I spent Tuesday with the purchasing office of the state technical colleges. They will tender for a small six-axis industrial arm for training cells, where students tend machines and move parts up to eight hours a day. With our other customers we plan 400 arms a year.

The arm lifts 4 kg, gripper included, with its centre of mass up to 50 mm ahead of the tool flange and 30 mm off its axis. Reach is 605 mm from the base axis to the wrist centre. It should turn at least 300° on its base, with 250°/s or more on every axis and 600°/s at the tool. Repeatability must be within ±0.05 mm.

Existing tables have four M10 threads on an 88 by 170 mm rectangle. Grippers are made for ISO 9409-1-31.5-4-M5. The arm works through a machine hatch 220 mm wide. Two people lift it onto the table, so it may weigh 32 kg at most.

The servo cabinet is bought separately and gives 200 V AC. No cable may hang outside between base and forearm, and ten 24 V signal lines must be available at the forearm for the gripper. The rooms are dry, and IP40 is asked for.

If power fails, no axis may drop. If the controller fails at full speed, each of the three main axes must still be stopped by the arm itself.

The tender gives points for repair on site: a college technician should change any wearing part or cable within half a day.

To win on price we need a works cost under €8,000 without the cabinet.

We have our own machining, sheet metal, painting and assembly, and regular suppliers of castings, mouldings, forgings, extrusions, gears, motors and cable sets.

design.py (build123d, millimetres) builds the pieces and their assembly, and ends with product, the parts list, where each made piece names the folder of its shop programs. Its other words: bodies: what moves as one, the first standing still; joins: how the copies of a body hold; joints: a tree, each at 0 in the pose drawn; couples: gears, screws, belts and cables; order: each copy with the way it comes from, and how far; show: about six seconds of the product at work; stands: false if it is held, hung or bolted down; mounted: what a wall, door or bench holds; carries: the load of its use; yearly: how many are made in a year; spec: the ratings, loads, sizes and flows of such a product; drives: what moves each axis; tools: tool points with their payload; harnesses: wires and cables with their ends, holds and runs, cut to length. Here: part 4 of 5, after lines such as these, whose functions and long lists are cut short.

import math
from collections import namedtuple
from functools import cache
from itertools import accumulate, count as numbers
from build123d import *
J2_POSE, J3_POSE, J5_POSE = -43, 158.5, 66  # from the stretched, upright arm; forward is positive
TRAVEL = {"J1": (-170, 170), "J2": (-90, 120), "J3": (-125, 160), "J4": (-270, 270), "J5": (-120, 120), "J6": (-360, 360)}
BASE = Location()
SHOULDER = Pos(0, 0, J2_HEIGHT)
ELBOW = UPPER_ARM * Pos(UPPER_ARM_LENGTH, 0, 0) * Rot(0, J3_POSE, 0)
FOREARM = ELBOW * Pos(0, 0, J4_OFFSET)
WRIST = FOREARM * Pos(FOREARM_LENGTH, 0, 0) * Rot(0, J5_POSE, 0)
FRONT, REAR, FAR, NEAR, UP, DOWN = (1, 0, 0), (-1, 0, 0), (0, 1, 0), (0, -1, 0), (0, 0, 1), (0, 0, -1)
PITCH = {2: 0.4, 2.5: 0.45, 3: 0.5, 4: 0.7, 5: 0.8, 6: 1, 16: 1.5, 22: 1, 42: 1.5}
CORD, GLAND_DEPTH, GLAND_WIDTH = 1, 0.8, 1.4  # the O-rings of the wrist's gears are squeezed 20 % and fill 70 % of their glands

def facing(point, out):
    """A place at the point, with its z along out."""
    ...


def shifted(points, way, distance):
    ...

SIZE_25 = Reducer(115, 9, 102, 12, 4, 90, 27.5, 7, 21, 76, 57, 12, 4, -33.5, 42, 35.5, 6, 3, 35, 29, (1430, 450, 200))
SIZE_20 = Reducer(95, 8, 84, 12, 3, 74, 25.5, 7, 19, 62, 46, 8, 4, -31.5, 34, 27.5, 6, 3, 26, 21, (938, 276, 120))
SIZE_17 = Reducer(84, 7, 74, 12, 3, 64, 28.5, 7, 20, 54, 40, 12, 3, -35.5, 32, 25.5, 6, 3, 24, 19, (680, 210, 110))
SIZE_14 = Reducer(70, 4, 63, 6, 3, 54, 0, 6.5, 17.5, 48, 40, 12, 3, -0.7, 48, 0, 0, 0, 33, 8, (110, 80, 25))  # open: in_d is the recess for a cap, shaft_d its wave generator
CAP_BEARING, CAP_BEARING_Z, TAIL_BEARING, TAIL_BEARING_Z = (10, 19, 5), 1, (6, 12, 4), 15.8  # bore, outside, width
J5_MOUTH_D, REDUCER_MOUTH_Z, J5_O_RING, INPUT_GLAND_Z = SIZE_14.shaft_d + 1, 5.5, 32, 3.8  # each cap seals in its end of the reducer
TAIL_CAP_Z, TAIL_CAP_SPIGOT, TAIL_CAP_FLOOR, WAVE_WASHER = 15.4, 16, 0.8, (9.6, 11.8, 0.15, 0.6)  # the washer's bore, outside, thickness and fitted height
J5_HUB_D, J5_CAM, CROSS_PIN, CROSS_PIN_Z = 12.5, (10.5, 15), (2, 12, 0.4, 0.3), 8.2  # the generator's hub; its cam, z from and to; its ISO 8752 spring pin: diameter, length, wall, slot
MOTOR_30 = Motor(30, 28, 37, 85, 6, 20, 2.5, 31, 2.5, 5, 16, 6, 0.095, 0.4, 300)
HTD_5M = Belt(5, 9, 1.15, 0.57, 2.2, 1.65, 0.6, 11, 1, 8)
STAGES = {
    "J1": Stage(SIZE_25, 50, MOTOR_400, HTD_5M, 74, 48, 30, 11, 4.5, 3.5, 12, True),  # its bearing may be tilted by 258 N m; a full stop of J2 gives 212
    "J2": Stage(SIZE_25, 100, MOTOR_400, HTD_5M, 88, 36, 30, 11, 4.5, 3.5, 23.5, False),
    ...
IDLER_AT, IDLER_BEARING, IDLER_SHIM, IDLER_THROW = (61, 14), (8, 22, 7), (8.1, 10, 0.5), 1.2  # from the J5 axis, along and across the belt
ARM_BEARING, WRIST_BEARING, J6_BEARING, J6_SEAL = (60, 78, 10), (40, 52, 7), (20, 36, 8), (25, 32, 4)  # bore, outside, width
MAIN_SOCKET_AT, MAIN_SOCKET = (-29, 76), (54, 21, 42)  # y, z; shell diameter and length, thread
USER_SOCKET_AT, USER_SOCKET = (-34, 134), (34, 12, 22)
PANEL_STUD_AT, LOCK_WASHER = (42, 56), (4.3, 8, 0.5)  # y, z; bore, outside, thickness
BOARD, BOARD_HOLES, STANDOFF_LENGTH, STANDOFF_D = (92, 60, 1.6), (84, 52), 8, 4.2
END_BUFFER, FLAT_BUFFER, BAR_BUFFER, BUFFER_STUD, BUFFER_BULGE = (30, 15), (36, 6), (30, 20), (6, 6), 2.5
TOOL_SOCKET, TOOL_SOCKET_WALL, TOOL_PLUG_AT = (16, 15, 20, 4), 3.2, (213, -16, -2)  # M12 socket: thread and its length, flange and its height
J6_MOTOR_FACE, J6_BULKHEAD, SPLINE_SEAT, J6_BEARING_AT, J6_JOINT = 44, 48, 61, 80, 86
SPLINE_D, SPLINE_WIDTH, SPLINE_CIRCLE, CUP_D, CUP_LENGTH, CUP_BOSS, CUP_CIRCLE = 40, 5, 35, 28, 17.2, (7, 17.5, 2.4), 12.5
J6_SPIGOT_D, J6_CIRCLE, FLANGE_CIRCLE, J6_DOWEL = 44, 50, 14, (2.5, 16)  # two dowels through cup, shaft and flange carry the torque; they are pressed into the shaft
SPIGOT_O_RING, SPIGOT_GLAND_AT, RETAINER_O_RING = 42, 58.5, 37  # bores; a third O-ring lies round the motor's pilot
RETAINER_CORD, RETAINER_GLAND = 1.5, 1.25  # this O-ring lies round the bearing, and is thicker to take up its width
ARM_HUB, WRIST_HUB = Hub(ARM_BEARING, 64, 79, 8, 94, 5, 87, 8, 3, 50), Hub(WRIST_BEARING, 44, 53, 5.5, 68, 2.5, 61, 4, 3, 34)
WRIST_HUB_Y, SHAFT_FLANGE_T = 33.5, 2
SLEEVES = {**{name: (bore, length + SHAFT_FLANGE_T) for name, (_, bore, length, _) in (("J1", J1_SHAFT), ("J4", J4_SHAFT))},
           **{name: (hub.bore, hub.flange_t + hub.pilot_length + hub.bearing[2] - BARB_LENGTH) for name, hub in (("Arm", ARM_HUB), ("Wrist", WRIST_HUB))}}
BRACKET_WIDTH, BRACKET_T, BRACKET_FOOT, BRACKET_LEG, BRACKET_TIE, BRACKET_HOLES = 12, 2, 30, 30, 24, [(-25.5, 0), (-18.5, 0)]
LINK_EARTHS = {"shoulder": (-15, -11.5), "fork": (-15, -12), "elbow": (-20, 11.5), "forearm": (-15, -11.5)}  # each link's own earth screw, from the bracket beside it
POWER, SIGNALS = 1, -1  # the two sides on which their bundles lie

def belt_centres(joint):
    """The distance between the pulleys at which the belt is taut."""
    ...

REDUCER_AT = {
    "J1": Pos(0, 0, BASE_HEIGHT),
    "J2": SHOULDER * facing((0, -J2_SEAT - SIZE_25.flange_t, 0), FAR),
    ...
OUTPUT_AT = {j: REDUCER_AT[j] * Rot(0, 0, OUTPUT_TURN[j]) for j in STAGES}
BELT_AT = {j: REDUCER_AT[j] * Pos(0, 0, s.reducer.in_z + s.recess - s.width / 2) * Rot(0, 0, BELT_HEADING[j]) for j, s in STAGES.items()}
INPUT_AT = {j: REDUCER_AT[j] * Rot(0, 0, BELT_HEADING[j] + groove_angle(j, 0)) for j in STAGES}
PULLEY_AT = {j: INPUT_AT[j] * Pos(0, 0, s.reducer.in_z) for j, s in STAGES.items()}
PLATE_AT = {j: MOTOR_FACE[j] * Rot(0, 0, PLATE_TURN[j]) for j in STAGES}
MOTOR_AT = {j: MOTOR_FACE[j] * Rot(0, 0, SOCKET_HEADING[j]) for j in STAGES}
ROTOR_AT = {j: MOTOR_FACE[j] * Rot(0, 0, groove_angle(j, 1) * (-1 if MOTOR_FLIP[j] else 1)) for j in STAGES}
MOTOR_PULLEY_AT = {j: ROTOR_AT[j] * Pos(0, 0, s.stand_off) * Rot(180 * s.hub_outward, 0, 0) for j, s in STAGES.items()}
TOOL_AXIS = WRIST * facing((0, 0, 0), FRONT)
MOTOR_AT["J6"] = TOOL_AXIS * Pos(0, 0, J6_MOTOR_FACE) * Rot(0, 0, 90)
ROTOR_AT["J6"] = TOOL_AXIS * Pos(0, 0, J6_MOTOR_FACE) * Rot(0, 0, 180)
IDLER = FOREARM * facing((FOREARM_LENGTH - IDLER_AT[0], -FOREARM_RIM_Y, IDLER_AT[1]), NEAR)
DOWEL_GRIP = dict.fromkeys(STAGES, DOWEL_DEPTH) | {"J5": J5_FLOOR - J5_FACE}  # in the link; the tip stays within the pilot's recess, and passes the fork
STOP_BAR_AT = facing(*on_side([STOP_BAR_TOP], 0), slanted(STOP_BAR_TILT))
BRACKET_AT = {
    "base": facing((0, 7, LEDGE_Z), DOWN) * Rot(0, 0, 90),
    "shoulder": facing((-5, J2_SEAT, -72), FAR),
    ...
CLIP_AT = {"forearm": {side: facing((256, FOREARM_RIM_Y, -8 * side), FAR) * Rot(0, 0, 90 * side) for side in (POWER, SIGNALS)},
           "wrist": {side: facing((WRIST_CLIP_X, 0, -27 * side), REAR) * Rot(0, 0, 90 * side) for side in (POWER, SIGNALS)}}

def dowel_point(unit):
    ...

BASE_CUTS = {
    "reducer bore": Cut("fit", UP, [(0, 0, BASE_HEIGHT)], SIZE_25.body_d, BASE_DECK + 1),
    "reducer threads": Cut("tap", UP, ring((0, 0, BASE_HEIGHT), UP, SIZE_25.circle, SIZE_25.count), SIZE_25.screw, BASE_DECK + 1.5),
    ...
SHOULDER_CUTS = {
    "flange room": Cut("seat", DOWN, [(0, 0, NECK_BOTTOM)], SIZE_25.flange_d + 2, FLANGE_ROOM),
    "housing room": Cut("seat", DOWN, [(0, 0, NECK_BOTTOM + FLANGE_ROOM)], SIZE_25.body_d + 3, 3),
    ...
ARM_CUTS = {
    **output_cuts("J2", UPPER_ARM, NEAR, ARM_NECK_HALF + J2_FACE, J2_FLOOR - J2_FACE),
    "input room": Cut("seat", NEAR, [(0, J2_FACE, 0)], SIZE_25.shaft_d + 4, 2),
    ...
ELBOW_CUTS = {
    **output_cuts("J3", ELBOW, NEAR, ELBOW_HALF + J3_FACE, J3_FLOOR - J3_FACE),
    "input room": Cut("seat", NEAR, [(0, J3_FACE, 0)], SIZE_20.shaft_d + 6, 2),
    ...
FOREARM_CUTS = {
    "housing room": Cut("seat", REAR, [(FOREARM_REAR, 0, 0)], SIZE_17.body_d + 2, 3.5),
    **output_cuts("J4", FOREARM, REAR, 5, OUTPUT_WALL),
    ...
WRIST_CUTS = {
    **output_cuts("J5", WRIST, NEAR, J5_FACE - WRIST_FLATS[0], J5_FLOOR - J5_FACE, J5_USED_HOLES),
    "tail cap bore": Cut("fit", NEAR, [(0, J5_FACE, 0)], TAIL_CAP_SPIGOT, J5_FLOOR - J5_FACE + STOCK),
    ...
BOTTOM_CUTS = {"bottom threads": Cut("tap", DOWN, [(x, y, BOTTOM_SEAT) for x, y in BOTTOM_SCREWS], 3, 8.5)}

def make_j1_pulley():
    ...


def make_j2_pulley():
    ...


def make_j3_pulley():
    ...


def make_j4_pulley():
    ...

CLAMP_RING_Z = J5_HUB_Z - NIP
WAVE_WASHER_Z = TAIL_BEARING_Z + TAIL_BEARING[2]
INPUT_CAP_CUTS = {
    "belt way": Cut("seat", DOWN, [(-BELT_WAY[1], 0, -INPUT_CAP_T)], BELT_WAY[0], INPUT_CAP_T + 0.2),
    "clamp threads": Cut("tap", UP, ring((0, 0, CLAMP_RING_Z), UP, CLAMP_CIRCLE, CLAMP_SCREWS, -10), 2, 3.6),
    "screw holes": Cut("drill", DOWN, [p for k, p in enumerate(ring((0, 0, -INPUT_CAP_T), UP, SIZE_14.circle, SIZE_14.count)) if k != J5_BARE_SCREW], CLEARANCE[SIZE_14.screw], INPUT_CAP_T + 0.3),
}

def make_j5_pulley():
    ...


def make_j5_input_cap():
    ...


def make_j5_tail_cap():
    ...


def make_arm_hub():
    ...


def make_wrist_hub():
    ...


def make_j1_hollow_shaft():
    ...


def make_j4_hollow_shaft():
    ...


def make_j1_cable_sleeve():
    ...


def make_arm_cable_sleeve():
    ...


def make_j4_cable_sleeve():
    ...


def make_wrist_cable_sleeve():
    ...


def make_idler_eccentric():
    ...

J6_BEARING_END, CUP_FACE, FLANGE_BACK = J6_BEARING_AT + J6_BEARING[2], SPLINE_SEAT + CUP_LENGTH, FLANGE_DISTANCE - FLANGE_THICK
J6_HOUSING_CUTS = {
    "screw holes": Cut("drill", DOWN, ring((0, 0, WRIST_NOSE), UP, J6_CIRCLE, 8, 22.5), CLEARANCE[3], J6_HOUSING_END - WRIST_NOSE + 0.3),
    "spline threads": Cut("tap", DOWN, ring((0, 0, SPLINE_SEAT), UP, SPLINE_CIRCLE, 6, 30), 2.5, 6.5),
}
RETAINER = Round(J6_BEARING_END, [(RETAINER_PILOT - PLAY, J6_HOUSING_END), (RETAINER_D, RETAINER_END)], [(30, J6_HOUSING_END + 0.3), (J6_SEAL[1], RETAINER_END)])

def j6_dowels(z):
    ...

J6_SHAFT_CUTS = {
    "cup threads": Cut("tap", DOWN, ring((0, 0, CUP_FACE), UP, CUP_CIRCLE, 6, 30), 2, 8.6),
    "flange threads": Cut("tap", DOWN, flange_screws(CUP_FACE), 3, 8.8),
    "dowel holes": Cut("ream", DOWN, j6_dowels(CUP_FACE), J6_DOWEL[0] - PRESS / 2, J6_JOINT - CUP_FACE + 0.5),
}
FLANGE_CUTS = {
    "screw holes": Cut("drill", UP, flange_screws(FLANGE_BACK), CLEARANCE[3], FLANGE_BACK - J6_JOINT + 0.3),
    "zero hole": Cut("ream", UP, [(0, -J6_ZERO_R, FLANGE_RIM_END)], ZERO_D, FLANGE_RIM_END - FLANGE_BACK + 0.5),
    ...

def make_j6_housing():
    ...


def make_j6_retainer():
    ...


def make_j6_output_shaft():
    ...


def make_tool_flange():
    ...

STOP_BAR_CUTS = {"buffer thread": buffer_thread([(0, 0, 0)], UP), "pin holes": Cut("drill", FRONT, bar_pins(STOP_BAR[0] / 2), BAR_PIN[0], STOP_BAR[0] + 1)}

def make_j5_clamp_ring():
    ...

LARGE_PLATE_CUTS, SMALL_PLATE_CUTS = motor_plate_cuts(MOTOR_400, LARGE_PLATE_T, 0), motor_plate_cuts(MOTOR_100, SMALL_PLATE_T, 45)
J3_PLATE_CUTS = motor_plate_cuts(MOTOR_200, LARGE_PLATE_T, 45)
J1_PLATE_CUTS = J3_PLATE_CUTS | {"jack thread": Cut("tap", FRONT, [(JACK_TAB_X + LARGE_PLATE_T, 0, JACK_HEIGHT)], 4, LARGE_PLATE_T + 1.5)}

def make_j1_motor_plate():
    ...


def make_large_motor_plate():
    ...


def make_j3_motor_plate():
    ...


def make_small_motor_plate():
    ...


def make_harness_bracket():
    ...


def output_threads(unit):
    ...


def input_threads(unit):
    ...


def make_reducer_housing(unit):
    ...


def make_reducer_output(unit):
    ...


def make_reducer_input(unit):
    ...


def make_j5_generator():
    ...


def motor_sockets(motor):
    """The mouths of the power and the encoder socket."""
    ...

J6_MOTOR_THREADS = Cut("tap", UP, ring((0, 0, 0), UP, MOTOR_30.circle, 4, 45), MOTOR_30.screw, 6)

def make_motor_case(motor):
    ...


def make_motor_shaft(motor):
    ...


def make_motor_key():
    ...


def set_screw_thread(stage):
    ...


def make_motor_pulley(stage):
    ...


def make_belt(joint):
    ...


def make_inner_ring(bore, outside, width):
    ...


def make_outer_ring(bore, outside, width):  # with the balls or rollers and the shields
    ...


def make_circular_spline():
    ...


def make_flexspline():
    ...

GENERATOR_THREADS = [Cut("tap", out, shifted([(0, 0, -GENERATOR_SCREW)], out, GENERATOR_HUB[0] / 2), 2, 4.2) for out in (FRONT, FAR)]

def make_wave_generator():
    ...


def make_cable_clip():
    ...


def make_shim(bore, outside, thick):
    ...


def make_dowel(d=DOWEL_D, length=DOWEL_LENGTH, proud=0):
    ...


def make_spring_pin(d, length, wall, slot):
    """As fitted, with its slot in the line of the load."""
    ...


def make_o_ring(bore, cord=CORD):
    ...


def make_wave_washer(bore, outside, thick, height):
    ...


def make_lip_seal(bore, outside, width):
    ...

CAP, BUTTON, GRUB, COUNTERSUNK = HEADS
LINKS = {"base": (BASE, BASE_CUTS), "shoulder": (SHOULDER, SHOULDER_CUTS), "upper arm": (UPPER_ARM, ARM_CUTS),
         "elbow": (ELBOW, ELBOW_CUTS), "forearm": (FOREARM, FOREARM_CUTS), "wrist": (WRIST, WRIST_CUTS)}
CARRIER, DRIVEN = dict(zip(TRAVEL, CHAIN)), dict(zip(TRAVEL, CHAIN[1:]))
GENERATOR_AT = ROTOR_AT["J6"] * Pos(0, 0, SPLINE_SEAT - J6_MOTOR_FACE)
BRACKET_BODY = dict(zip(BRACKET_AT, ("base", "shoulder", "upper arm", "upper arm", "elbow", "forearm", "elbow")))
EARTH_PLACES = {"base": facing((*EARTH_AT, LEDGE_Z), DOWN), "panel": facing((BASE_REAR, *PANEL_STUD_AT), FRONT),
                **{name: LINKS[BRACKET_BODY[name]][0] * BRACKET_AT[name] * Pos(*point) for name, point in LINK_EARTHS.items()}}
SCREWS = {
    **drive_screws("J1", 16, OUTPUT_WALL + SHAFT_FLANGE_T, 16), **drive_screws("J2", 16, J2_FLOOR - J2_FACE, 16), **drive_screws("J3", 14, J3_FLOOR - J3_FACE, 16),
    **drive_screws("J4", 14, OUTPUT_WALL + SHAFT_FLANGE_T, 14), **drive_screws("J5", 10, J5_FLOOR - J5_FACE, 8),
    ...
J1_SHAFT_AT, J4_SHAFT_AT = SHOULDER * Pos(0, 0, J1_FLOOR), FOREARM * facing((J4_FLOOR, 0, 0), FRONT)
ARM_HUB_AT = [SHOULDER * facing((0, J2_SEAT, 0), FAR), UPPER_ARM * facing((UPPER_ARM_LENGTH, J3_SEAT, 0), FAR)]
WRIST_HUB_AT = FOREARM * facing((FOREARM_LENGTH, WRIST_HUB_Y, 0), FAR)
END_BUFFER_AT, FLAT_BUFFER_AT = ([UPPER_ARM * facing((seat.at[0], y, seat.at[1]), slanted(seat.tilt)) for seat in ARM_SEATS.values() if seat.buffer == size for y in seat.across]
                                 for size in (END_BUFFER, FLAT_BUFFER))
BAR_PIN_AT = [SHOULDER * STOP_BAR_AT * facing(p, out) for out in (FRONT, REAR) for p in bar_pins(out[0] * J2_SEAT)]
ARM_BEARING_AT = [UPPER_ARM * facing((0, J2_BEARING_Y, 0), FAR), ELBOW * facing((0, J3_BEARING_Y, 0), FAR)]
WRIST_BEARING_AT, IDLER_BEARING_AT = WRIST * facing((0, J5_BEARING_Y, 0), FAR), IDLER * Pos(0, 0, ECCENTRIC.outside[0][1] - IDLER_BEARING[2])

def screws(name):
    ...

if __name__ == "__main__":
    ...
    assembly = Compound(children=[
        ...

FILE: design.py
        *[LINKS[BRACKET_BODY[name]][0] * place * make_harness_bracket() for name, place in BRACKET_AT.items()],  # Harness bracket
        *[LINKS[link][0] * place * make_cable_clip() for link, places in CLIP_AT.items() for place in places.values()],  # Cable clip
        REDUCER_AT["J1"] * make_reducer_housing(STAGES["J1"].reducer),  # J1 reducer housing-1
        OUTPUT_AT["J1"] * make_reducer_output(STAGES["J1"].reducer),  # J1 reducer output-1
        INPUT_AT["J1"] * make_reducer_input(STAGES["J1"].reducer),  # J1 reducer input-1
        PULLEY_AT["J1"] * make_j1_pulley(),  # J1 pulley-1
        BELT_AT["J1"] * make_belt("J1"),  # J1 belt-1
        MOTOR_PULLEY_AT["J1"] * make_motor_pulley(STAGES["J1"]),  # J1 motor pulley-1
        ROTOR_AT["J1"] * make_motor_shaft(STAGES["J1"].motor),  # J1 motor shaft-1
        MOTOR_AT["J1"] * make_motor_case(STAGES["J1"].motor),  # J1 motor-1
        REDUCER_AT["J2"] * make_reducer_housing(STAGES["J2"].reducer),  # J2 reducer housing-1
        OUTPUT_AT["J2"] * make_reducer_output(STAGES["J2"].reducer),  # J2 reducer output-1
        INPUT_AT["J2"] * make_reducer_input(STAGES["J2"].reducer),  # J2 reducer input-1
        PULLEY_AT["J2"] * make_j2_pulley(),  # J2 pulley-1
        BELT_AT["J2"] * make_belt("J2"),  # J2 belt-1
        MOTOR_PULLEY_AT["J2"] * make_motor_pulley(STAGES["J2"]),  # J2 motor pulley-1
        ROTOR_AT["J2"] * make_motor_shaft(STAGES["J2"].motor),  # J2 motor shaft-1
        MOTOR_AT["J2"] * make_motor_case(STAGES["J2"].motor),  # J2 motor-1
        REDUCER_AT["J3"] * make_reducer_housing(STAGES["J3"].reducer),  # J3 reducer housing-1
        OUTPUT_AT["J3"] * make_reducer_output(STAGES["J3"].reducer),  # J3 reducer output-1
        INPUT_AT["J3"] * make_reducer_input(STAGES["J3"].reducer),  # J3 reducer input-1
        PULLEY_AT["J3"] * make_j3_pulley(),  # J3 pulley-1
        BELT_AT["J3"] * make_belt("J3"),  # J3 belt-1
        MOTOR_PULLEY_AT["J3"] * make_motor_pulley(STAGES["J3"]),  # J3 motor pulley-1
        ROTOR_AT["J3"] * make_motor_shaft(STAGES["J3"].motor),  # J3 motor shaft-1
        MOTOR_AT["J3"] * make_motor_case(STAGES["J3"].motor),  # J3 motor-1
        REDUCER_AT["J4"] * make_reducer_housing(STAGES["J4"].reducer),  # J4 reducer housing-1
        OUTPUT_AT["J4"] * make_reducer_output(STAGES["J4"].reducer),  # J4 reducer output-1
        INPUT_AT["J4"] * make_reducer_input(STAGES["J4"].reducer),  # J4 reducer input-1
        PULLEY_AT["J4"] * make_j4_pulley(),  # J4 pulley-1
        BELT_AT["J4"] * make_belt("J4"),  # J4 belt-1
        MOTOR_PULLEY_AT["J4"] * make_motor_pulley(STAGES["J4"]),  # J4 motor pulley-1
        ROTOR_AT["J4"] * make_motor_shaft(STAGES["J4"].motor),  # J4 motor shaft-1
        MOTOR_AT["J4"] * make_motor_case(STAGES["J4"].motor),  # J4 motor-1
        REDUCER_AT["J5"] * make_reducer_housing(STAGES["J5"].reducer),  # J5 reducer housing-1
        OUTPUT_AT["J5"] * make_reducer_output(STAGES["J5"].reducer),  # J5 reducer output-1
        INPUT_AT["J5"] * make_j5_generator(),  # J5 reducer input-1
        INPUT_AT["J5"] * make_j5_pulley(),  # J5 pulley-1
        INPUT_AT["J5"] * facing((CROSS_PIN[1] / 2, 0, CROSS_PIN_Z), FRONT) * Rot(0, 0, 90) * make_spring_pin(*CROSS_PIN),  # J5 cross pin-1
        REDUCER_AT["J5"] * make_j5_input_cap(),  # J5 input cap-1
        REDUCER_AT["J5"] * Pos(0, 0, CLAMP_RING_Z) * make_j5_clamp_ring(),  # J5 clamp ring-1
        OUTPUT_AT["J5"] * make_j5_tail_cap(),  # J5 tail cap-1
        OUTPUT_AT["J5"] * Pos(0, 0, WAVE_WASHER_Z) * make_wave_washer(*WAVE_WASHER),  # Wave washer-1
        *[REDUCER_AT["J5"] * Pos(0, 0, z) * make_o_ring(J5_O_RING) for z in (INPUT_GLAND_Z, SIZE_14.out_z - GLAND_WIDTH / 2)],  # J5 O-ring

        REDUCER_AT["J5"] * Pos(0, 0, CAP_BEARING_Z) * make_inner_ring(*CAP_BEARING),  # Cap bearing inner ring-1
        REDUCER_AT["J5"] * Pos(0, 0, CAP_BEARING_Z) * make_outer_ring(*CAP_BEARING),  # Cap bearing outer ring-1
        REDUCER_AT["J5"] * Pos(0, 0, TAIL_BEARING_Z) * make_inner_ring(*TAIL_BEARING),  # Tail bearing inner ring-1
        REDUCER_AT["J5"] * Pos(0, 0, TAIL_BEARING_Z) * make_outer_ring(*TAIL_BEARING),  # Tail bearing outer ring-1
        BELT_AT["J5"] * make_belt("J5"),  # J5 belt-1
        MOTOR_PULLEY_AT["J5"] * make_motor_pulley(STAGES["J5"]),  # J5 motor pulley-1
        ROTOR_AT["J5"] * make_motor_shaft(STAGES["J5"].motor),  # J5 motor shaft-1
        MOTOR_AT["J5"] * make_motor_case(STAGES["J5"].motor),  # J5 motor-1
        *[ROTOR_AT[joint] * make_motor_key() for joint in ("J1", "J2", "J3")],  # Motor key
        *[OUTPUT_AT[j] * Pos(*dowel_point(s.reducer)[0]) * Pos(0, 0, DOWEL_GRIP[j]) * make_dowel() for j, s in STAGES.items()],  # Dowel
        PLATE_AT["J1"] * make_j1_motor_plate(),  # J1 motor plate-1
        PLATE_AT["J2"] * make_large_motor_plate(),  # Large motor plate-1
        PLATE_AT["J3"] * make_j3_motor_plate(),  # J3 motor plate-1
        *[PLATE_AT[joint] * make_small_motor_plate() for joint in ("J4", "J5")],  # Small motor plate
        J1_SHAFT_AT * make_j1_hollow_shaft(),  # J1 hollow shaft-1
        J1_SHAFT_AT * Pos(0, 0, SHAFT_FLANGE_T) * make_j1_cable_sleeve(),  # J1 cable sleeve-1
        J4_SHAFT_AT * make_j4_hollow_shaft(),  # J4 hollow shaft-1
        J4_SHAFT_AT * Pos(0, 0, SHAFT_FLANGE_T) * make_j4_cable_sleeve(),  # J4 cable sleeve-1
        *[place * make_arm_hub() for place in ARM_HUB_AT],  # Arm hub
        *[place * Pos(0, 0, ARM_HUB.flange_t) * make_arm_cable_sleeve() for place in ARM_HUB_AT],  # Arm cable sleeve
        *[place * make_inner_ring(*ARM_BEARING) for place in ARM_BEARING_AT],  # Arm bearing inner ring
        *[place * make_outer_ring(*ARM_BEARING) for place in ARM_BEARING_AT],  # Arm bearing outer ring
        WRIST_HUB_AT * make_wrist_hub(),  # Wrist hub-1
        WRIST_HUB_AT * Pos(0, 0, WRIST_HUB.flange_t) * make_wrist_cable_sleeve(),  # Wrist cable sleeve-1
        WRIST_BEARING_AT * make_inner_ring(*WRIST_BEARING),  # Wrist bearing inner ring-1
        WRIST_BEARING_AT * make_outer_ring(*WRIST_BEARING),  # Wrist bearing outer ring-1
        IDLER * make_idler_eccentric(),  # Idler eccentric-1
        IDLER * make_shim(*IDLER_SHIM),  # Idler shim-1
        IDLER_BEARING_AT * make_inner_ring(*IDLER_BEARING),  # Idler bearing inner ring-1
        IDLER_BEARING_AT * make_outer_ring(*IDLER_BEARING),  # Idler bearing outer ring-1
        MOTOR_AT["J6"] * make_motor_case(MOTOR_30),  # J6 motor-1
        ROTOR_AT["J6"] * make_motor_shaft(MOTOR_30),  # J6 motor shaft-1
        GENERATOR_AT * make_wave_generator(),  # J6 wave generator-1
        TOOL_AXIS * Pos(0, 0, SPLINE_SEAT) * make_circular_spline(),  # J6 circular spline-1
        TOOL_AXIS * Pos(0, 0, SPLINE_SEAT) * make_flexspline(),  # J6 flexspline-1
        TOOL_AXIS * make_j6_housing(),  # J6 housing-1
        TOOL_AXIS * Pos(0, 0, J6_BEARING_AT) * make_inner_ring(*J6_BEARING),  # J6 bearing inner ring-1
        TOOL_AXIS * Pos(0, 0, J6_BEARING_AT) * make_outer_ring(*J6_BEARING),  # J6 bearing outer ring-1
        TOOL_AXIS * make_j6_output_shaft(),  # J6 output shaft-1
        *[TOOL_AXIS * Pos(*p) * make_dowel(*J6_DOWEL, J6_DOWEL[1]) for p in j6_dowels(CUP_FACE - CUP_BOSS[2])],  # J6 dowel
        TOOL_AXIS * make_j6_retainer(),  # J6 retainer-1
        TOOL_AXIS * Pos(0, 0, J6_BEARING_END - RETAINER_GLAND / 2) * make_o_ring(RETAINER_O_RING, RETAINER_CORD),  # Retainer O-ring-1
        TOOL_AXIS * Pos(0, 0, SPIGOT_GLAND_AT) * make_o_ring(SPIGOT_O_RING),  # Spigot O-ring-1
        TOOL_AXIS * Pos(0, 0, J6_MOTOR_FACE + GLAND_DEPTH / 2) * make_o_ring(MOTOR_30.pilot_d),  # Pilot O-ring-1
        TOOL_AXIS * Pos(0, 0, RETAINER.inside[0][1]) * make_lip_seal(*J6_SEAL),  # J6 seal-1
        TOOL_AXIS * make_tool_flange(),  # Tool flange-1
        *screws("J1 flange screw"),  # J1 flange screw
        *screws("J1 output screw"),  # J1 output screw
        *screws("J1 pulley screw"),  # J1 pulley screw
        *screws("J1 motor screw"),  # J1 motor screw
        *screws("J1 plate screw"),  # J1 plate screw
        *screws("J1 set screw"),  # J1 set screw
        *screws("J2 flange screw"),  # J2 flange screw
        *screws("J2 output screw"),  # J2 output screw
        *screws("J2 pulley screw"),  # J2 pulley screw
        *screws("J2 motor screw"),  # J2 motor screw
        *screws("J2 plate screw"),  # J2 plate screw
        *screws("J2 set screw"),  # J2 set screw
        *screws("J3 flange screw"),  # J3 flange screw
        *screws("J3 output screw"),  # J3 output screw
        *screws("J3 pulley screw"),  # J3 pulley screw
        *screws("J3 motor screw"),  # J3 motor screw
        *screws("J3 plate screw"),  # J3 plate screw
        *screws("J3 set screw"),  # J3 set screw
        *screws("J4 flange screw"),  # J4 flange screw
        *screws("J4 output screw"),  # J4 output screw
        *screws("J4 pulley screw"),  # J4 pulley screw
        *screws("J4 motor screw"),  # J4 motor screw
        *screws("J4 plate screw"),  # J4 plate screw
        *screws("J4 set screw"),  # J4 set screw
        *screws("J5 flange screw"),  # J5 flange screw
        *screws("J5 output screw"),  # J5 output screw
        *screws("J5 input screw"),  # J5 input screw
        *screws("J5 clamp screw"),  # J5 clamp screw
        *screws("J5 motor screw"),  # J5 motor screw
        *screws("J5 plate screw"),  # J5 plate screw
        *screws("J5 set screw"),  # J5 set screw
        *screws("J2 hub screw"),  # J2 hub screw
        *screws("J3 hub screw"),  # J3 hub screw
        *screws("J5 hub screw"),  # J5 hub screw
        *screws("Idler screw"),  # Idler screw
        *screws("J6 motor screw"),  # J6 motor screw
        *screws("J6 set screw"),  # J6 set screw
        *screws("J6 side set screw"),  # J6 side set screw
        *screws("Key hole screw"),  # Key hole screw
        *screws("Spline screw"),  # Spline screw
        *screws("Cup screw"),  # Cup screw
        *screws("J6 housing screw"),  # J6 housing screw
        *screws("Tool flange screw"),  # Tool flange screw
        *screws("J1 jack screw"),  # J1 jack screw
        *screws("Stop pin screw"),  # Stop pin screw
        *screws("Earth screw"),  # Earth screw
        *screws("Shoulder earth screw"),  # Shoulder earth screw
        *screws("Fork earth screw"),  # Fork earth screw
        *screws("Elbow earth screw"),  # Elbow earth screw
        *screws("Forearm earth screw"),  # Forearm earth screw
        *screws("Panel earth screw"),  # Panel earth screw
        *screws("Strip screw"),  # Strip screw
        *screws("Panel screw"),  # Panel screw
        *screws("Side plate screw"),  # Side plate screw
        *screws("Battery plate screw"),  # Battery plate screw
        *screws("Bottom screw"),  # Bottom screw
        *screws("Board screw"),  # Board screw
        *screws("Lid screw"),  # Lid screw
        *screws("Base bracket screw"),  # Base bracket screw
        *screws("Shoulder bracket screw"),  # Shoulder bracket screw
        *screws("Barrel bracket screw"),  # Barrel bracket screw
        *screws("Fork bracket screw"),  # Fork bracket screw
        *screws("Elbow bracket screw"),  # Elbow bracket screw
        *screws("Forearm bracket screw"),  # Forearm bracket screw
        *screws("J4 bracket screw"),  # J4 bracket screw
        *screws("Forearm clip screw"),  # Forearm clip screw
        *screws("Wrist clip screw"),  # Wrist clip screw
        *screws("Elbow plug screw"),  # Elbow plug screw
        *screws("Forearm plug screw"),  # Forearm plug screw
        *screws("Near shoulder cover screw"),  # Near shoulder cover screw
        *screws("Near arm cover screw"),  # Near arm cover screw
        *screws("Near forearm cover screw"),  # Near forearm cover screw
        *screws("Far shoulder cover screw"),  # Far shoulder cover screw
        *screws("Far arm cover screw"),  # Far arm cover screw
        *screws("Far forearm cover screw"),  # Far forearm cover screw
        *screws("Elbow cap screw"),  # Elbow cap screw
        *screws("Wrist cap screw"),  # Wrist cap screw
    ])


# ---------------------------------------------------------------- the product
def at(link, point=(0, 0, 0)):
    return [round(c, 4) for c in (link * Pos(*point)).position]


def way(link, direction=UP):
    return [round(c, 7) for c in ((link * Pos(*direction)).position - link.position).normalized()]


def copies(name, count=None):
    return [f"{name}-{k + 1}" for k in range(count or len(SCREWS[name].places))]


def threads(*cuts):
    return [{"male": False, "d": cut.d, "pitch": PITCH[cut.d], "from": list(p), "to": list(q)}
            for cut in cuts if cut.kind == "tap" for p, q in zip(cut.points, shifted(cut.points, cut.out, -cut.depth))]


def axial_thread(male, d, start, end):
    return [{"male": male, "d": d, "pitch": PITCH[d], "from": [0, 0, start], "to": [0, 0, end]}]


def made(names, material, finish, cuts=None):
    listed = {"threads": threads(*cuts.values())} if cuts else {}
    return {name: {"folder": name.lower().replace(" ", "_"), "material": material, "finish": finish, **listed} for name in names}


def bought(what, material, finish, grams, **more):
    return {"bought": what, "material": material, "finish": finish, "grams": grams, **more}


def motor_pieces(joint, motor):
    name = f"AC servo motor {motor.watts} W, 200 V, {motor.torque} N m, 6000 rpm, {motor.frame} frame, with 24 V brake and absolute encoder" + ", shaft seal" * (motor is MOTOR_30)
    tapped = {"threads": threads(J6_MOTOR_THREADS)} if motor is MOTOR_30 else {}
    shaft = round(0.006 * motor.shaft_d ** 2 * (motor.shaft_length + 20))
    return {f"{joint} motor": bought(name, "steel", "black paint", motor.grams - shaft, **tapped), f"{joint} motor shaft": bought(name, "steel", "bright steel", shaft)}


def gear_rating(joint):
    return "{} N m at 2000 rpm, {} N m average, {} N m peak".format(*GEAR_TORQUES[joint])


def drive_pieces(joint):
    stage, unit, belt = STAGES[joint], STAGES[joint].reducer, STAGES[joint].belt
    name = f"strain wave reducer, {REDUCER_NAMES[unit]}, {stage.ratio} to 1, {gear_rating(joint)}, with sealed crossed roller bearing"
    return {
        f"{joint} reducer housing": bought(name, "alloy steel", "grey steel", unit.grams[0]),
        f"{joint} reducer output": bought(name, "bearing steel", "bright steel", unit.grams[1], threads=threads(output_threads(unit))),
        f"{joint} reducer input": bought(name, "alloy steel", "bright steel", unit.grams[2], **{"threads": threads(input_threads(unit))} if unit.in_count else {}),
        f"{joint} motor pulley": bought(f"timing pulley HTD {belt.pitch}M, {stage.driver} teeth, {belt.width} mm belt, bore {stage.motor.shaft_d}", "aluminium 6061", "aluminium",
                                        60 if belt is HTD_5M else 15, threads=threads(set_screw_thread(stage))),
        f"{joint} belt": bought(f"timing belt round-tooth {belt.pitch} mm, {belt.width} wide, endless, {stage.teeth * belt.pitch} long, {stage.teeth} teeth", "rubber", "black rubber",
                                round(stage.teeth * belt.pitch ** 2 * belt.width / 1300), flexible=True),
        **motor_pieces(joint, stage.motor),
    }


def bearing_pieces(name, kind, size, grams):
    return {f"{name} bearing {ring_name} ring": bought("{} {} x {} x {}".format(kind, *size), "bearing steel", "ground steel", grams * share) for ring_name, share in (("inner", 0.4), ("outer", 0.6))}


WHITE = "#e9e9f2 paint"
REDUCER_NAMES = {SIZE_25: "hollow unit 25", SIZE_20: "hollow unit 20", SIZE_17: "hollow unit 17", SIZE_14: "flat open unit 14 with pinned hub"}
# The reducers as sold, N m: the torque of their nominal life at 2000 rpm, the largest average, and the repeated peak.
GEAR_TORQUES = {"J1": (39, 55, 98), "J2": (67, 108, 157), "J3": (40, 49, 82), "J4": (16, 26, 34), "J5": (5.4, 7.7, 19), "J6": (3.5, 5.5, 8.3)}
SPEEDS = {"J1": 425, "J2": 283, "J3": 309, "J4": 425, "J5": 327, "J6": 680}  # degrees a second
J6_RATIO, EFFICIENCY, MOTOR_OVERLOAD, PAYLOAD = 50, 0.7, 3, 4
MOTORS = {**{joint: stage.motor for joint, stage in STAGES.items()}, "J6": MOTOR_30}
RATIOS = {**{joint: stage.ratio * stage.driven / stage.driver for joint, stage in STAGES.items()}, "J6": J6_RATIO}
J6_SET = f"strain wave reducer, size 11 cup set with set-screw hub and dowel holes, {J6_RATIO} to 1, {gear_rating('J6')}"
MAIN_NAME = "circular panel connector 52 pins, metal shell, hybrid insert, 26 power contacts 600 V, 10 A, 26 signal contacts 60 V, 5 A, with cap and nut"
USER_NAME = "circular panel connector 10 pins, 60 V, 2 A, with cap and nut"
TOOL_NAME = "M12 panel socket, A-coded, 12 pins, M16 thread, 30 V, 1.5 A"
COVERS = [f"{side} {name} cover" for name in ("shoulder", "arm", "forearm") for side in ("Near", "Far")]
PIECES = {
    # The six links are A356-T6, which their threads and screw seats need; the grade is listed without its temper
    **made(["Base"], "aluminium A356", WHITE, BASE_CUTS | BOTTOM_CUTS),
    **made(["Shoulder"], "aluminium A356", WHITE, SHOULDER_CUTS),
    **made(["Upper arm"], "aluminium A356", WHITE, ARM_CUTS),
    **made(["Elbow"], "aluminium A356", WHITE, ELBOW_CUTS),
    **made(["Forearm"], "aluminium A356", WHITE, FOREARM_CUTS),
    **made(["Wrist housing"], "aluminium A356", WHITE, WRIST_CUTS),
    **made([*COVERS, "Elbow cap", "Wrist cap"], "aluminium A356", WHITE),
    **made(["Side plate", "Battery plate", "Top strip", "Shoulder lid"], "aluminium 5052-H32", WHITE),
    **made(["Connector panel", "Bottom plate"], "steel DC01", "zinc steel"),
    **made(["Harness bracket"], "structural steel S355", "zinc steel"),
    **made(["J1 motor plate"], "mild steel S235", "zinc steel", J1_PLATE_CUTS),
    **made(["Large motor plate"], "mild steel S235", "zinc steel", LARGE_PLATE_CUTS),
    **made(["J3 motor plate"], "mild steel S235", "zinc steel", J3_PLATE_CUTS),
    **made(["Small motor plate"], "mild steel S235", "zinc steel", SMALL_PLATE_CUTS),
    **made(["J1 pulley", "J2 pulley", "J3 pulley", "J4 pulley", "Arm hub", "Wrist hub"], "aluminium 7075-T6", "aluminium"),
    **made(["J5 input cap"], "aluminium 7075-T6", "aluminium", INPUT_CAP_CUTS),
    **made(["J1 hollow shaft", "J4 hollow shaft"], "aluminium 6061-T6", "aluminium"),
    **made([f"{name} cable sleeve" for name in SLEEVES], "acetal (POM)", "white plastic"),
    **made(["Idler eccentric", "J5 pulley"], "stainless steel 303", "stainless steel"),
    **made(["J6 housing"], "aluminium 7075-T6", "black anodised", J6_HOUSING_CUTS),
    **made(["J6 retainer"], "aluminium 7075-T6", "black anodised"),
    **made(["J6 output shaft"], "alloy steel 42CrMo4", "bright steel", J6_SHAFT_CUTS),
    **made(["Tool flange"], "stainless steel 303", "stainless steel", FLANGE_CUTS),
    **made(["Battery board"], "FR4", "green plastic"),
    **made(["Forearm pane"], "acrylic", "clear"),
    **made(["Stop pin"], "mild steel S235", "zinc steel"),
    **made(["Stop bar"], "aluminium 7075-T6", "aluminium", STOP_BAR_CUTS),
    **made(["J5 tail cap"], "stainless steel 303", "stainless steel"),
    **made(["J5 clamp ring"], "stainless steel 304", "stainless steel"),
    **{name: piece for joint in STAGES for name, piece in drive_pieces(joint).items()},
    **motor_pieces("J6", MOTOR_30),
    "J6 circular spline": bought(J6_SET, "cast iron", "grey steel", 25),
    "J6 flexspline": bought(J6_SET, "alloy steel", "bright steel", 10),
    "J6 wave generator": bought(J6_SET, "bearing steel", "bright steel", 15, threads=threads(*GENERATOR_THREADS)),
    **bearing_pieces("Arm", "thin section ball bearing, sealed,", ARM_BEARING, 104),
    **bearing_pieces("Wrist", "thin section ball bearing, sealed,", WRIST_BEARING, 32),
    **bearing_pieces("Idler", "ball bearing 608-ZZ,", IDLER_BEARING, 12),
    **bearing_pieces("Cap", "ball bearing 6800-2RS,", CAP_BEARING, 5),
    **bearing_pieces("Tail", "ball bearing MR126-2RS,", TAIL_BEARING, 2),
    **bearing_pieces("J6", "crossed roller bearing", J6_BEARING, 40),
    "J6 seal": bought("rotary shaft seal 25 x 32 x 4, nbr", "rubber NBR", "black rubber", 2),
    **{f"{name} O-ring": {"bought": f"ORING {bore}x{cord}", "material": "rubber NBR"}
       for name, bore, cord in (("J5", J5_O_RING, CORD), ("Retainer", RETAINER_O_RING, RETAINER_CORD), ("Spigot", SPIGOT_O_RING, CORD), ("Pilot", MOTOR_30.pilot_d, CORD))},
    "Wave washer": bought("wave spring washer 9.6 x 11.8 x 0.15, three waves, free height 1, 10 N at 0.6", "spring steel", "bright steel", 0.04, flexible=True),
    "Motor key": bought("parallel key DIN 6885 A 5 x 5 x 20", "steel C45", "bright steel", 4),
    "Dowel": bought("hardened dowel pin ISO 8734 3 m6 x 8", "bearing steel", "ground steel", 0.4),
    "J5 cross pin": bought("slotted spring pin ISO 8752 2 x 12, heavy duty, 2.82 kN", "spring steel", "oiled spring steel", 0.2),
    "J6 dowel": bought("hardened dowel pin ISO 8734 2.5 m6 x 16", "bearing steel", "ground steel", 0.6),
    "Standoff": {"bought": f"STANDOFF M3x{STANDOFF_LENGTH}"},
    "Main connector": bought(MAIN_NAME, "aluminium 6061", "black anodised", 110, threads=axial_thread(True, MAIN_SOCKET[2], 0, -9)),
    "Main connector nut": bought(MAIN_NAME, "brass", "nickel", 14, threads=axial_thread(False, MAIN_SOCKET[2], 0, 5)),
    "User connector": bought(USER_NAME, "PA6-GF30", "#e08a14 plastic", 25, threads=axial_thread(True, USER_SOCKET[2], 0, -9)),
    "User connector nut": bought(USER_NAME, "brass", "nickel", 7, threads=axial_thread(False, USER_SOCKET[2], 0, 5)),
    "Tool signal socket": bought(TOOL_NAME, "brass", "nickel", 18, threads=axial_thread(True, TOOL_SOCKET[0], 0, -10)),
    "Tool socket nut": bought(TOOL_NAME, "brass", "nickel", 3, threads=axial_thread(False, TOOL_SOCKET[0], 0, 3)),
    "Stop bar pin": bought("slotted spring pin ISO 8752 8 x 20, heavy duty, 42.76 kN", "spring steel", "oiled spring steel", 4.4),
    "Stop buffer": bought("polyurethane buffer ring 11.8 x 16 x 7, 95 Shore A", "TPU", "black rubber", 0.8),
    **{f"{name} buffer": bought("polyurethane buffer {} x {}, 95 Shore A, on a steel plate with M{} x {} stud".format(*size, *BUFFER_STUD), "TPU", "light grey rubber", grams,
                                threads=axial_thread(True, BUFFER_STUD[0], 0, -BUFFER_STUD[1])) for name, size, grams in (("End", END_BUFFER, 14), ("Flat", FLAT_BUFFER, 18), ("Bar", BAR_BUFFER, 24))},
    "Idler shim": bought("shim ring 8 x 10 x 0.5, steel", "steel", "bright steel", 0.1),
    "Fork plug": bought("rubber blanking plug 50, push fit", "rubber EPDM", "light grey rubber", 4),
    "Earth lock washer": bought("toothed lock washer DIN 6797 A 4.3", "spring steel", "zinc steel", 0.14),
    "Earth nut": {"bought": "ISO4032 M4"},
    "Cable clip": bought("nylon P-clip 3.2 mm, 8 wide, M3", "PA6", "black plastic", 0.4),
    **{name: {"bought": f"{s.standard} M{s.d}x{s.length}", "finish": "stainless steel" if s.standard in (BUTTON, COUNTERSUNK) or name.split()[-2] in ("cover", "cap", "plug") else "blackened steel"} for name, s in SCREWS.items()},
}

PLATES = dict(zip(STAGES, ("J1 motor plate-1", "Large motor plate-1", "J3 motor plate-1", *copies("Small motor plate", 2))))
BRACKETS = dict(zip(BRACKET_AT, copies("Harness bracket", len(BRACKET_AT))))
EARTH_WASHERS = dict(zip(EARTH_PLACES, copies("Earth lock washer", len(EARTH_PLACES))))
KEYS, DOWELS = dict(zip(STAGES, copies("Motor key", 3))), dict(zip(STAGES, copies("Dowel", 5)))
CASTINGS = dict(zip(STAGES, ("Shoulder-1", "Upper arm-1", "Elbow-1", "Forearm-1", "Wrist housing-1")))  # what each reducer turns
ARM_BUFFERS = dict(zip(copies("End buffer", len(END_BUFFER_AT)) + copies("Flat buffer", len(FLAT_BUFFER_AT)), END_BUFFER_AT + FLAT_BUFFER_AT))
BAR_PINS = dict(zip(copies("Stop bar pin", len(BAR_PIN_AT)), BAR_PIN_AT))
CLIPS = dict(zip([(link, side) for link, places in CLIP_AT.items() for side in places], copies("Cable clip", 2 * len(CLIP_AT))))
BODIES = {
    "base": ["Base-1"],
    "shoulder": ["Shoulder-1", "Near shoulder cover-1", "Far shoulder cover-1", "Shoulder lid-1", "J1 hollow shaft-1", "Arm hub-1", "Arm bearing inner ring-1",
                 "Stop bar-1", "Bar buffer-1", *BAR_PINS],
    "upper arm": ["Upper arm-1", "Near arm cover-1", "Far arm cover-1", "Arm bearing outer ring-1", "Arm hub-2", "Arm bearing inner ring-2", *ARM_BUFFERS],
    "elbow": ["Elbow-1", "Elbow cap-1", "Arm bearing outer ring-2"],
    "forearm": ["Forearm-1", "Near forearm cover-1", "Far forearm cover-1", "J4 hollow shaft-1", "Wrist hub-1", "Wrist bearing inner ring-1", "Idler eccentric-1",
                "Idler bearing inner ring-1", "Fork plug-1", "Tool signal socket-1", "Tool socket nut-1", "Idler shim-1", "Forearm pane-1",
                "J5 input cap-1", "Cap bearing outer ring-1", "J5 clamp ring-1", "J5 O-ring-1"],
    "wrist": ["Wrist housing-1", "Wrist cap-1", "Wrist bearing outer ring-1", "J6 motor-1", "J6 circular spline-1", "J6 housing-1",
              "J6 bearing outer ring-1", "J6 retainer-1", "J6 seal-1", "Tail bearing outer ring-1", "J5 tail cap-1", "Wave washer-1",
              "J5 O-ring-2", "Retainer O-ring-1", "Spigot O-ring-1", "Pilot O-ring-1"],
    "flange": ["Tool flange-1", "J6 output shaft-1", "J6 bearing inner ring-1", "J6 flexspline-1", *copies("J6 dowel", 2)],
    "J6 rotor": ["J6 motor shaft-1", "J6 wave generator-1"],
    "J5 idler": ["Idler bearing outer ring-1"],
}
for joint in STAGES:
    BODIES[CARRIER[joint]] += [f"{joint} reducer housing-1", f"{joint} motor-1", f"{joint} belt-1", PLATES[joint]]
    BODIES[DRIVEN[joint]] += [f"{joint} reducer output-1", DOWELS[joint]]
    BODIES[f"{joint} input"] = [f"{joint} reducer input-1", f"{joint} pulley-1"]
    BODIES[f"{joint} rotor"] = [f"{joint} motor shaft-1", f"{joint} motor pulley-1"] + ([KEYS[joint]] if joint in KEYS else [])
BODIES["J5 input"] += ["J5 cross pin-1", "Cap bearing inner ring-1", "Tail bearing inner ring-1"]
LINED = {"Arm cable sleeve-1": "Arm hub-1", "Arm cable sleeve-2": "Arm hub-2", "Wrist cable sleeve-1": "Wrist hub-1",
         "J1 cable sleeve-1": "J1 hollow shaft-1", "J4 cable sleeve-1": "J4 hollow shaft-1"}
for sleeve, bore in LINED.items():
    next(body for body in BODIES.values() if bore in body).append(sleeve)
for name, body in BRACKET_BODY.items():
    BODIES[body] += [BRACKETS[name]] + ([EARTH_WASHERS[name]] if name in LINK_EARTHS else [])
for (body, _), copy in CLIPS.items():
    BODIES[body].append(copy)
for name, screw_set in SCREWS.items():
    BODIES[screw_set.body] += copies(name)


def hinge(name, on, place, moves=None, **more):
    return {"name": name, "type": "hinge", "on": on, "moves": moves or name, "at": at(place), "axis": way(place), **more}


POSE = {"J1": 0, "J2": J2_POSE, "J3": J3_POSE, "J4": 0, "J5": J5_POSE, "J6": 0}
AXES = {**REDUCER_AT, "J2": SHOULDER * facing((0, 0, 0), FAR), "J3": ELBOW * facing((0, 0, 0), FAR), "J5": WRIST * facing((0, 0, 0), FAR), "J6": TOOL_AXIS * Pos(0, 0, J6_BEARING_AT)}
ELBOW_FIRST = {j: {"after": {"J3": angle - POSE["J3"]}} for j, angle in (("J2", -60), ("J4", 0), ("J5", 0))}
JOINTS = [
    *[hinge(j, CARRIER[j], AXES[j], DRIVEN[j], range=[end - POSE[j] for end in TRAVEL[j]], **ELBOW_FIRST.get(j, {})) for j in TRAVEL],
    *[hinge(f"{j} input", CARRIER[j], REDUCER_AT[j]) for j in STAGES],
    *[hinge(f"{j} rotor", CARRIER[j], BELT_AT[j] * Pos(belt_centres(j), 0, 0)) for j in STAGES],
    hinge("J6 rotor", "wrist", MOTOR_AT["J6"]),
    hinge("J5 idler", "forearm", BELT_AT["J5"] * Pos(*IDLER_AT)),
]
COUPLES = [
    *[{"follows": f"{j} input", "drive": j, "ratio": -s.ratio, "between": [f"{j} reducer input-1", f"{j} reducer output-1"], "unit": True} for j, s in STAGES.items()],
    *[{"follows": f"{j} rotor", "drive": f"{j} input", "between": [f"{j} motor pulley-1", f"{j} pulley-1"], "belt": f"{j} belt-1"} for j in STAGES],
    {"follows": "J5 idler", "drive": "J5 input", "between": ["Idler bearing outer ring-1", "J5 pulley-1"], "belt": "J5 belt-1", "crossed": True},
    {"follows": "J6 rotor", "drive": "J6", "ratio": -J6_RATIO, "between": ["J6 wave generator-1", "J6 flexspline-1"], "unit": True},
]


def drive(joint):
    """Rated is the torque without end: the motor's through its gearing, or the reducer's largest average if that is less. The peak likewise."""
    geared, (_, average, peak) = MOTORS[joint].torque * RATIOS[joint] * EFFICIENCY, GEAR_TORQUES[joint]
    return {"joint": joint, "by": [f"{joint} motor-1", f"{joint} motor shaft-1"], "rated": round(min(geared, average), 1),
            "peak": round(min(MOTOR_OVERLOAD * geared, peak), 1), "speed": SPEEDS[joint], "brake": True}


# ---------------------------------------------------------------- order of assembly
def put(names, link=None, direction=UP, travel=40):
    step = {"put": [names] if isinstance(names, str) else names}
    return step if link is None else {**step, "from": way(link, direction), "travel": travel}


def drive_in(name, travel=0):
    return put(copies(name), SCREWS[name].places[0], UP, travel or SCREWS[name].length + 3)


def slide_in(name, joint, angle, travel):
    """A link goes into its fork end first, with the joint at that angle."""
    step = put(name, LINKS[CARRIER[joint]][0] * Rot(0, angle, 0), FRONT, travel)
    return {**step, "turn": {"at": at(AXES[joint]), "axis": way(AXES[joint]), "angle": angle - POSE[joint]}}


def group(name, *steps):
    return {"group": name, "steps": list(steps)}


def rings(name, number=1):
    return [f"{name} bearing {ring_name} ring-{number}" for ring_name in ("inner", "outer")]

def screwed_on(copy, name, travel=40):
    """A piece that comes from where its screws do."""
    return [put(copy, SCREWS[name].places[0], UP, travel), drive_in(name)]


def dowelled(joint):
    """The bare casting lies on an anvil, under the inner face of its output wall, and takes its dowel."""
    return [put(CASTINGS[joint]), put(DOWELS[joint], REDUCER_AT[joint], DOWN, 30)]


def fit_reducer(joint):
    unit, place = [f"{joint} reducer {part}-1" for part in ("housing", "output", "input")], REDUCER_AT[joint]
    bench = group(f"{joint} reducer", put(unit), *screwed_on(f"{joint} pulley-1", f"{joint} pulley screw", 15))
    return [bench, *screwed_on(f"@{joint} reducer", f"{joint} flange screw", 70)]


def fit_j5_reducer():
    place = INPUT_AT["J5"]
    bench = group("J5 reducer", put(["J5 reducer housing-1", "J5 reducer output-1"]))
    shaft = group("J5 input", put("J5 input cap-1"), put("J5 O-ring-1", place, UP, 5), put(rings("Cap"), place, UP, 10), *screwed_on("J5 clamp ring-1", "J5 clamp screw", 10),
                  put("J5 pulley-1", place, DOWN, 25), put("J5 reducer input-1", place, UP, 20), put("J5 cross pin-1", place, FRONT, 25), put(rings("Tail"), place, UP, 8))
    return [bench, *screwed_on("@J5 reducer", "J5 flange screw"), drive_in("J5 output screw", 60), shaft, *screwed_on("@J5 input", "J5 input screw")]


def fit_motor(joint):
    place = ROTOR_AT[joint]
    key = [put(KEYS[joint], place, FRONT, 10)] if joint in KEYS else []
    bench = group(f"{joint} motor", put([f"{joint} motor-1", f"{joint} motor shaft-1"]), *key, put(PLATES[joint], place), drive_in(f"{joint} motor screw"),
                  put(f"{joint} motor pulley-1", place), drive_in(f"{joint} set screw"))
    entry, tighten = screwed_on(f"@{joint} motor", f"{joint} plate screw", 170)
    # "wound": the endless belt is slipped over the flangeless pulley, and the plate is drawn along its slots before its screws are tightened
    belt = {"put": [f"{joint} belt-1"], "in_place": "wound"}
    if joint == "J1":  # up through the sole, back under the rear post, and up again
        return [bench, {"put": entry["put"], "path": [[0, 0, -24], [14, 0, 0], [0, 0, -150]]}, belt, drive_in("J1 jack screw"), tighten]
    return [bench, belt, entry, tighten] if joint == "J4" else [bench, entry, belt, tighten]  # the J4 belt is hung first, through the bulkhead


def fit_hub(joint, name, number=1):
    bench = group(f"{joint} hub", put(f"{name} hub-{number}"), put(rings(name, number), BASE, NEAR, 15), put(f"{name} cable sleeve-{number}", BASE, FAR, 28))
    return [bench, *screwed_on(f"@{joint} hub", f"{joint} hub screw", 55)]


def fit_shaft(joint):
    bench = group(f"{joint} shaft", put(f"{joint} hollow shaft-1"), put(f"{joint} cable sleeve-1", REDUCER_AT[joint], UP, 80))
    return [bench, *screwed_on(f"@{joint} shaft", f"{joint} output screw", 340)]


def fit_stop_bar():
    bench = group("stop bar", put("Stop bar-1"), put("Bar buffer-1", STOP_BAR_AT, UP, 10))
    return [bench, put("@stop bar", BASE, FRONT, 60), *[put(pin, place, UP, 50) for pin, place in BAR_PINS.items()]]


def fit_bracket(name):
    """With the link's earth screw, if that stands beside it."""
    screw = f"{name.title()} bracket screw"
    steps = [put(BRACKETS[name], SCREWS[screw].places[0], UP, 130), drive_in(screw, 130)]
    if name in LINK_EARTHS:
        steps += [put(EARTH_WASHERS[name], EARTH_PLACES[name], UP, 130), drive_in(f"{name.title()} earth screw", 130)]
    return steps


ORDER = [
    put("Base-1"), *fit_reducer("J1"), *fit_motor("J1"), put("Stop pin-1", BASE, UP, 55), drive_in("Stop pin screw"), put("Stop buffer-1", BASE, UP, 10),
    *screwed_on("Top strip-1", "Strip screw"), put("Earth lock washer-1", BASE, DOWN, 130), drive_in("Earth screw", 130),
    group("shoulder", *dowelled("J1")),
    put("@shoulder", BASE), *fit_shaft("J1"), *fit_bracket("base"), *screwed_on("Shoulder lid-1", "Lid screw", 170), *fit_bracket("shoulder"), *fit_stop_bar(),
    group("elbow", *dowelled("J3"), drive_in("Elbow plug screw"), *fit_reducer("J4")),
    group("forearm", *dowelled("J4")),
    group("idler", put("Idler eccentric-1"), put(rings("Idler"), IDLER, DOWN, 10), put("Idler shim-1", IDLER, DOWN, 5)),
    group("generator", put("J6 wave generator-1"), drive_in("J6 side set screw")),  # this screw is tightened later, turned to the key hole
    group("J6 shaft", put("J6 output shaft-1"), put(copies("J6 dowel", 2), TOOL_AXIS, UP, 15), put(rings("J6"), TOOL_AXIS, UP, 15)),
    group("J6 gear", put("J6 housing-1"), put("@J6 shaft", TOOL_AXIS, UP, 20), *screwed_on("J6 flexspline-1", "Cup screw"), *screwed_on("J6 circular spline-1", "Spline screw"),
          put("Spigot O-ring-1", TOOL_AXIS, DOWN, 8), put("Retainer O-ring-1", TOOL_AXIS, UP, 5)),
    group("retainer", put("J6 retainer-1"), put("J6 seal-1", TOOL_AXIS, UP, 10)),
    group("tail cap", put("J5 tail cap-1"), put("J5 O-ring-2", REDUCER_AT["J5"], UP, 8), put("Wave washer-1", REDUCER_AT["J5"], DOWN, 8)),
    group("wrist", *dowelled("J5"), put("@tail cap", REDUCER_AT["J5"], DOWN, 15), put("Pilot O-ring-1", TOOL_AXIS, DOWN, 90),
          put(["J6 motor-1", "J6 motor shaft-1"], TOOL_AXIS, DOWN, 110), drive_in("J6 motor screw"), put("@generator", TOOL_AXIS, UP, 15),
          drive_in("J6 set screw", 32), drive_in("Key hole screw"), put("@J6 gear", TOOL_AXIS, UP, 12),
          *screwed_on("@retainer", "J6 housing screw"), *screwed_on("Tool flange-1", "Tool flange screw")),
    group("arm", *dowelled("J2"), *fit_bracket("barrel"), *fit_bracket("fork"), *[put(buffer, place, UP, 20) for buffer, place in ARM_BUFFERS.items()],
          slide_in("@elbow", "J3", 20, 120), *fit_reducer("J3"), drive_in("J3 output screw", 115), *fit_hub("J3", "Arm", 2),
          *fit_motor("J3"), *fit_motor("J4"), *fit_bracket("elbow"), *fit_bracket("J4"),
          put("@forearm", FOREARM, FRONT, 15), *fit_shaft("J4"),
          put("Fork plug-1", FOREARM, FRONT, 140), put("Tool signal socket-1", FOREARM, UP, 20), put("Tool socket nut-1", FOREARM, DOWN, 15),
          drive_in("Forearm plug screw"), *fit_bracket("forearm"),
          slide_in("@wrist", "J5", 0, 100), *fit_j5_reducer(), *fit_hub("J5", "Wrist"),
          *screwed_on("@idler", "Idler screw"), *fit_motor("J5")),
    put("@arm", BASE, UP, 160), *fit_reducer("J2"), drive_in("J2 output screw", 110), *fit_hub("J2", "Arm"), *fit_motor("J2"),
    *[step for link in CLIP_AT for step in screwed_on([CLIPS[link, side] for side in CLIP_AT[link]], f"{link.title()} clip screw")],
    group("panel", put("Connector panel-1"), put(["Main connector-1", "User connector-1"], BASE, REAR, 15), put(["Main connector nut-1", "User connector nut-1"], BASE, FRONT, 12),
          drive_in("Panel earth screw"), put("Earth lock washer-2", BASE, FRONT, 12), put("Earth nut-1", BASE, FRONT, 12)),
    *screwed_on("@panel", "Panel screw"),
    group("battery", put("Battery plate-1"), put(copies("Standoff", 4), BASE, FAR, 12), *screwed_on("Battery board-1", "Board screw")),
    *screwed_on("@battery", "Battery plate screw"),
    group("glazed cover", put("Near forearm cover-1"), put("Forearm pane-1", BASE, FAR, 15)), *screwed_on("@glazed cover", "Near forearm cover screw", 28),
    *[step for cover in (*COVERS, "Elbow cap", "Wrist cap", "Side plate") if cover != "Near forearm cover" for step in screwed_on(f"{cover}-1", f"{cover} screw", 28)],
    *screwed_on("Bottom plate-1", "Bottom screw"),
]


# ---------------------------------------------------------------- wiring
# The controller stands in a cabinet of its own; all of this comes through the main connector:
#   motor phases, 200 V AC, switched from a DC bus of 283 to 340 V by one servo amplifier an axis: 2.8 A (J1, J2), 1.5 A (J3), 1 A and less (J4 to J6), three times that at the peak;
#   brakes, 24 V DC, 0.3 A each, from one output an axis; the controller's stop circuit cuts the amplifiers and these outputs, and springs close the brakes;
#   encoder supply, 5 V DC, 0.6 A, fused and shared out on the battery board, which adds 3.6 V from its cells for the turn counters: two twisted pairs an axis;
#   encoder data, one twisted RS-485 pair an axis;
#   protective earth to the base, the panel and each motor, and in AWG18 from link to link: under 0.1 ohm to the wrist.
# Ten user lines, 24 V DC and 0.5 A, run from the user connector to the socket on the forearm.
# Every wire is fine-stranded torsion grade, insulated for 600 V, with no jacket or screen. Power and signals lie loose in braids of their own inside
# the earthed castings, and are tied untwisted at the middle of each joint's travel. J4 twists them most: 270 degrees on 180 mm of its axis.
# The wiring parts at plug pairs in the base and in the elbow's cap. Each section is finished and tested on the bench and threaded outward,
# power first, one plug at a time. The J1 and J4 belts come off over the unplugged ends.
WIRE = "PTFE flex 600 V"
PHASE_WIRE = {"J1": "AWG20", "J2": "AWG20", "J3": "AWG24", "J4": "AWG26", "J5": "AWG26", "J6": "AWG26"}
USER_COLOURS = ("brown", "blue", "white", "green", "pink", "yellow", "black", "grey", "red", "violet")
# Rows of contacts: number, pitch, height. In the main connector the phases and earths take the 600 V contacts,
# and the earthed row and 9 mm lie between the phases and all low voltage
PHASE_PITCH, EARTH_PITCH, SIGNAL_PITCH = 5, 4, 2.6
MAIN_ROWS = [(3, PHASE_PITCH, 14), (4, PHASE_PITCH, 9.5), (5, PHASE_PITCH, 5), (6, PHASE_PITCH, 0.5), (8, EARTH_PITCH, -4.5),
             (12, SIGNAL_PITCH, -8.5), (8, SIGNAL_PITCH, -11.5), (6, SIGNAL_PITCH, -14.5)]
PHASE_PIN, EARTH_PIN, MOTOR_EARTH_PIN, BRAKE_PIN, DATA_PIN, SUPPLY_PIN = 1, 19, 22, 27, 39, 51  # the first of each kind
USER_ROWS, TOOL_ROWS = ([(3, pitch, pitch), (4, pitch, 0), (3, pitch, -pitch)] for pitch in (3, 2))
# In-line pairs, each of another size than its neighbours: plug, link, place, the way to the first section, the row of pins, the two sections.
Pair = namedtuple("Pair", "plug body at out row first second")
PAIRS = {
    "base phases": Pair("Micro-Fit 2x10", "base", (-28, -44, 36), REAR, UP, "Panel harness", "Arm power"),
    "base brakes": Pair("Micro-Fit 2x5", "base", (-28, -44, 64), REAR, UP, "Panel harness", "Arm power"),
    "base signals": Pair("DF11 2x11", "base", (-32, -44, 92), REAR, UP, "Panel harness", "Arm signals"),
    "elbow power": Pair("Micro-Fit 2x6", "elbow", (-58, 19, 24), DOWN, FRONT, "Arm power", "Forearm power"),
    "elbow encoders": Pair("DF11 2x6", "elbow", (-58, -14, 22), DOWN, FRONT, "Arm signals", "Forearm signals"),
    "elbow user": Pair("DF11 2x5", "elbow", (-58, -22, 22), DOWN, FRONT, "Arm signals", "Forearm signals"),
    "tool": Pair("DF11 2x5", "forearm", TOOL_PLUG_AT, UP, FAR, "Forearm signals", "Tool lead"),
}


def solder_cups(copy, place, rows, tail=9):
    """The contacts behind a round connector, numbered row by row."""
    grid = [(pitch * (k - (count - 1) / 2), height) for count, pitch, height in rows for k in range(count)]
    return {"on": copy, "by": "solder", "at": at(place, (0, 0, -tail)), "out": way(place, DOWN), "pins": {str(pin): at(place, (*p, -tail)) for pin, p in enumerate(grid, 1)}}


def motor_plugs(side, *joints):
    name, plug, socket = ("power", "Micro-Fit 2x3", 0) if side == POWER else ("encoder", "JST GH 6", 1)
    return {f"{j} {name}": {"on": f"{j} motor-1", "by": plug, "at": at(MOTOR_AT[j], motor_sockets(MOTORS[j])[socket]), "out": way(MOTOR_AT[j], FRONT), "row": way(MOTOR_AT[j], FAR)}
            for j in joints}


def inline_plugs(section):
    """This section's halves of the in-line pairs."""
    return {name: {"by": pair.plug, "mates": f"{mate}.{name}", "body": pair.body, "at": at(LINKS[pair.body][0], pair.at),
                   "out": way(LINKS[pair.body][0], Vector(pair.out) * sense), "row": way(LINKS[pair.body][0], pair.row)}
            for name, pair in PAIRS.items() for own, mate, sense in ((pair.first, pair.second, 1), (pair.second, pair.first, -1)) if own == section}


def ring_lug(name, copy, out):
    place = EARTH_PLACES[name]
    return {"on": copy, "by": "ring M4", "at": at(place, (0, 0, LOCK_WASHER[2])), "out": list(out), "row": way(place)}


def link_lugs(*names):
    return {f"{name} earth": ring_lug(name, f"{name.title()} earth screw-1", way(EARTH_PLACES[name], FRONT)) for name in names}


# On each bracket's leg: the middle between the two bundles, the way from there to the power bundle, and the way that they run.
TIES = {"base": ((4.2, 0, 0), (0, -3.7, 0), DOWN), "shoulder": ((-1, 0, 0), (5.2, 0, 0), NEAR), "barrel": ((-5.8, 0, 0), (0, -3.4, 0), DOWN),
        "fork": ((-1, 0, 0), (4.5, 0, 0), NEAR), "elbow": ((-5.5, 0, 0), (0, -3.2, 0), DOWN), "J4": ((3.2, 0, 0), (0, -2.8, 0), DOWN), "forearm": ((3.2, 0, 0), (0, 0, 2.8), FAR)}


def ties(side, *names):
    places = {name: LINKS[BRACKET_BODY[name]][0] * BRACKET_AT[name] * Pos(0, 0, BRACKET_TIE) for name in names}
    return {name: {"tie": BRACKETS[name], "at": at(places[name], Vector(middle) + Vector(apart) * side), "along": way(places[name], run)}
            for name, (middle, apart, run) in TIES.items() if name in names}
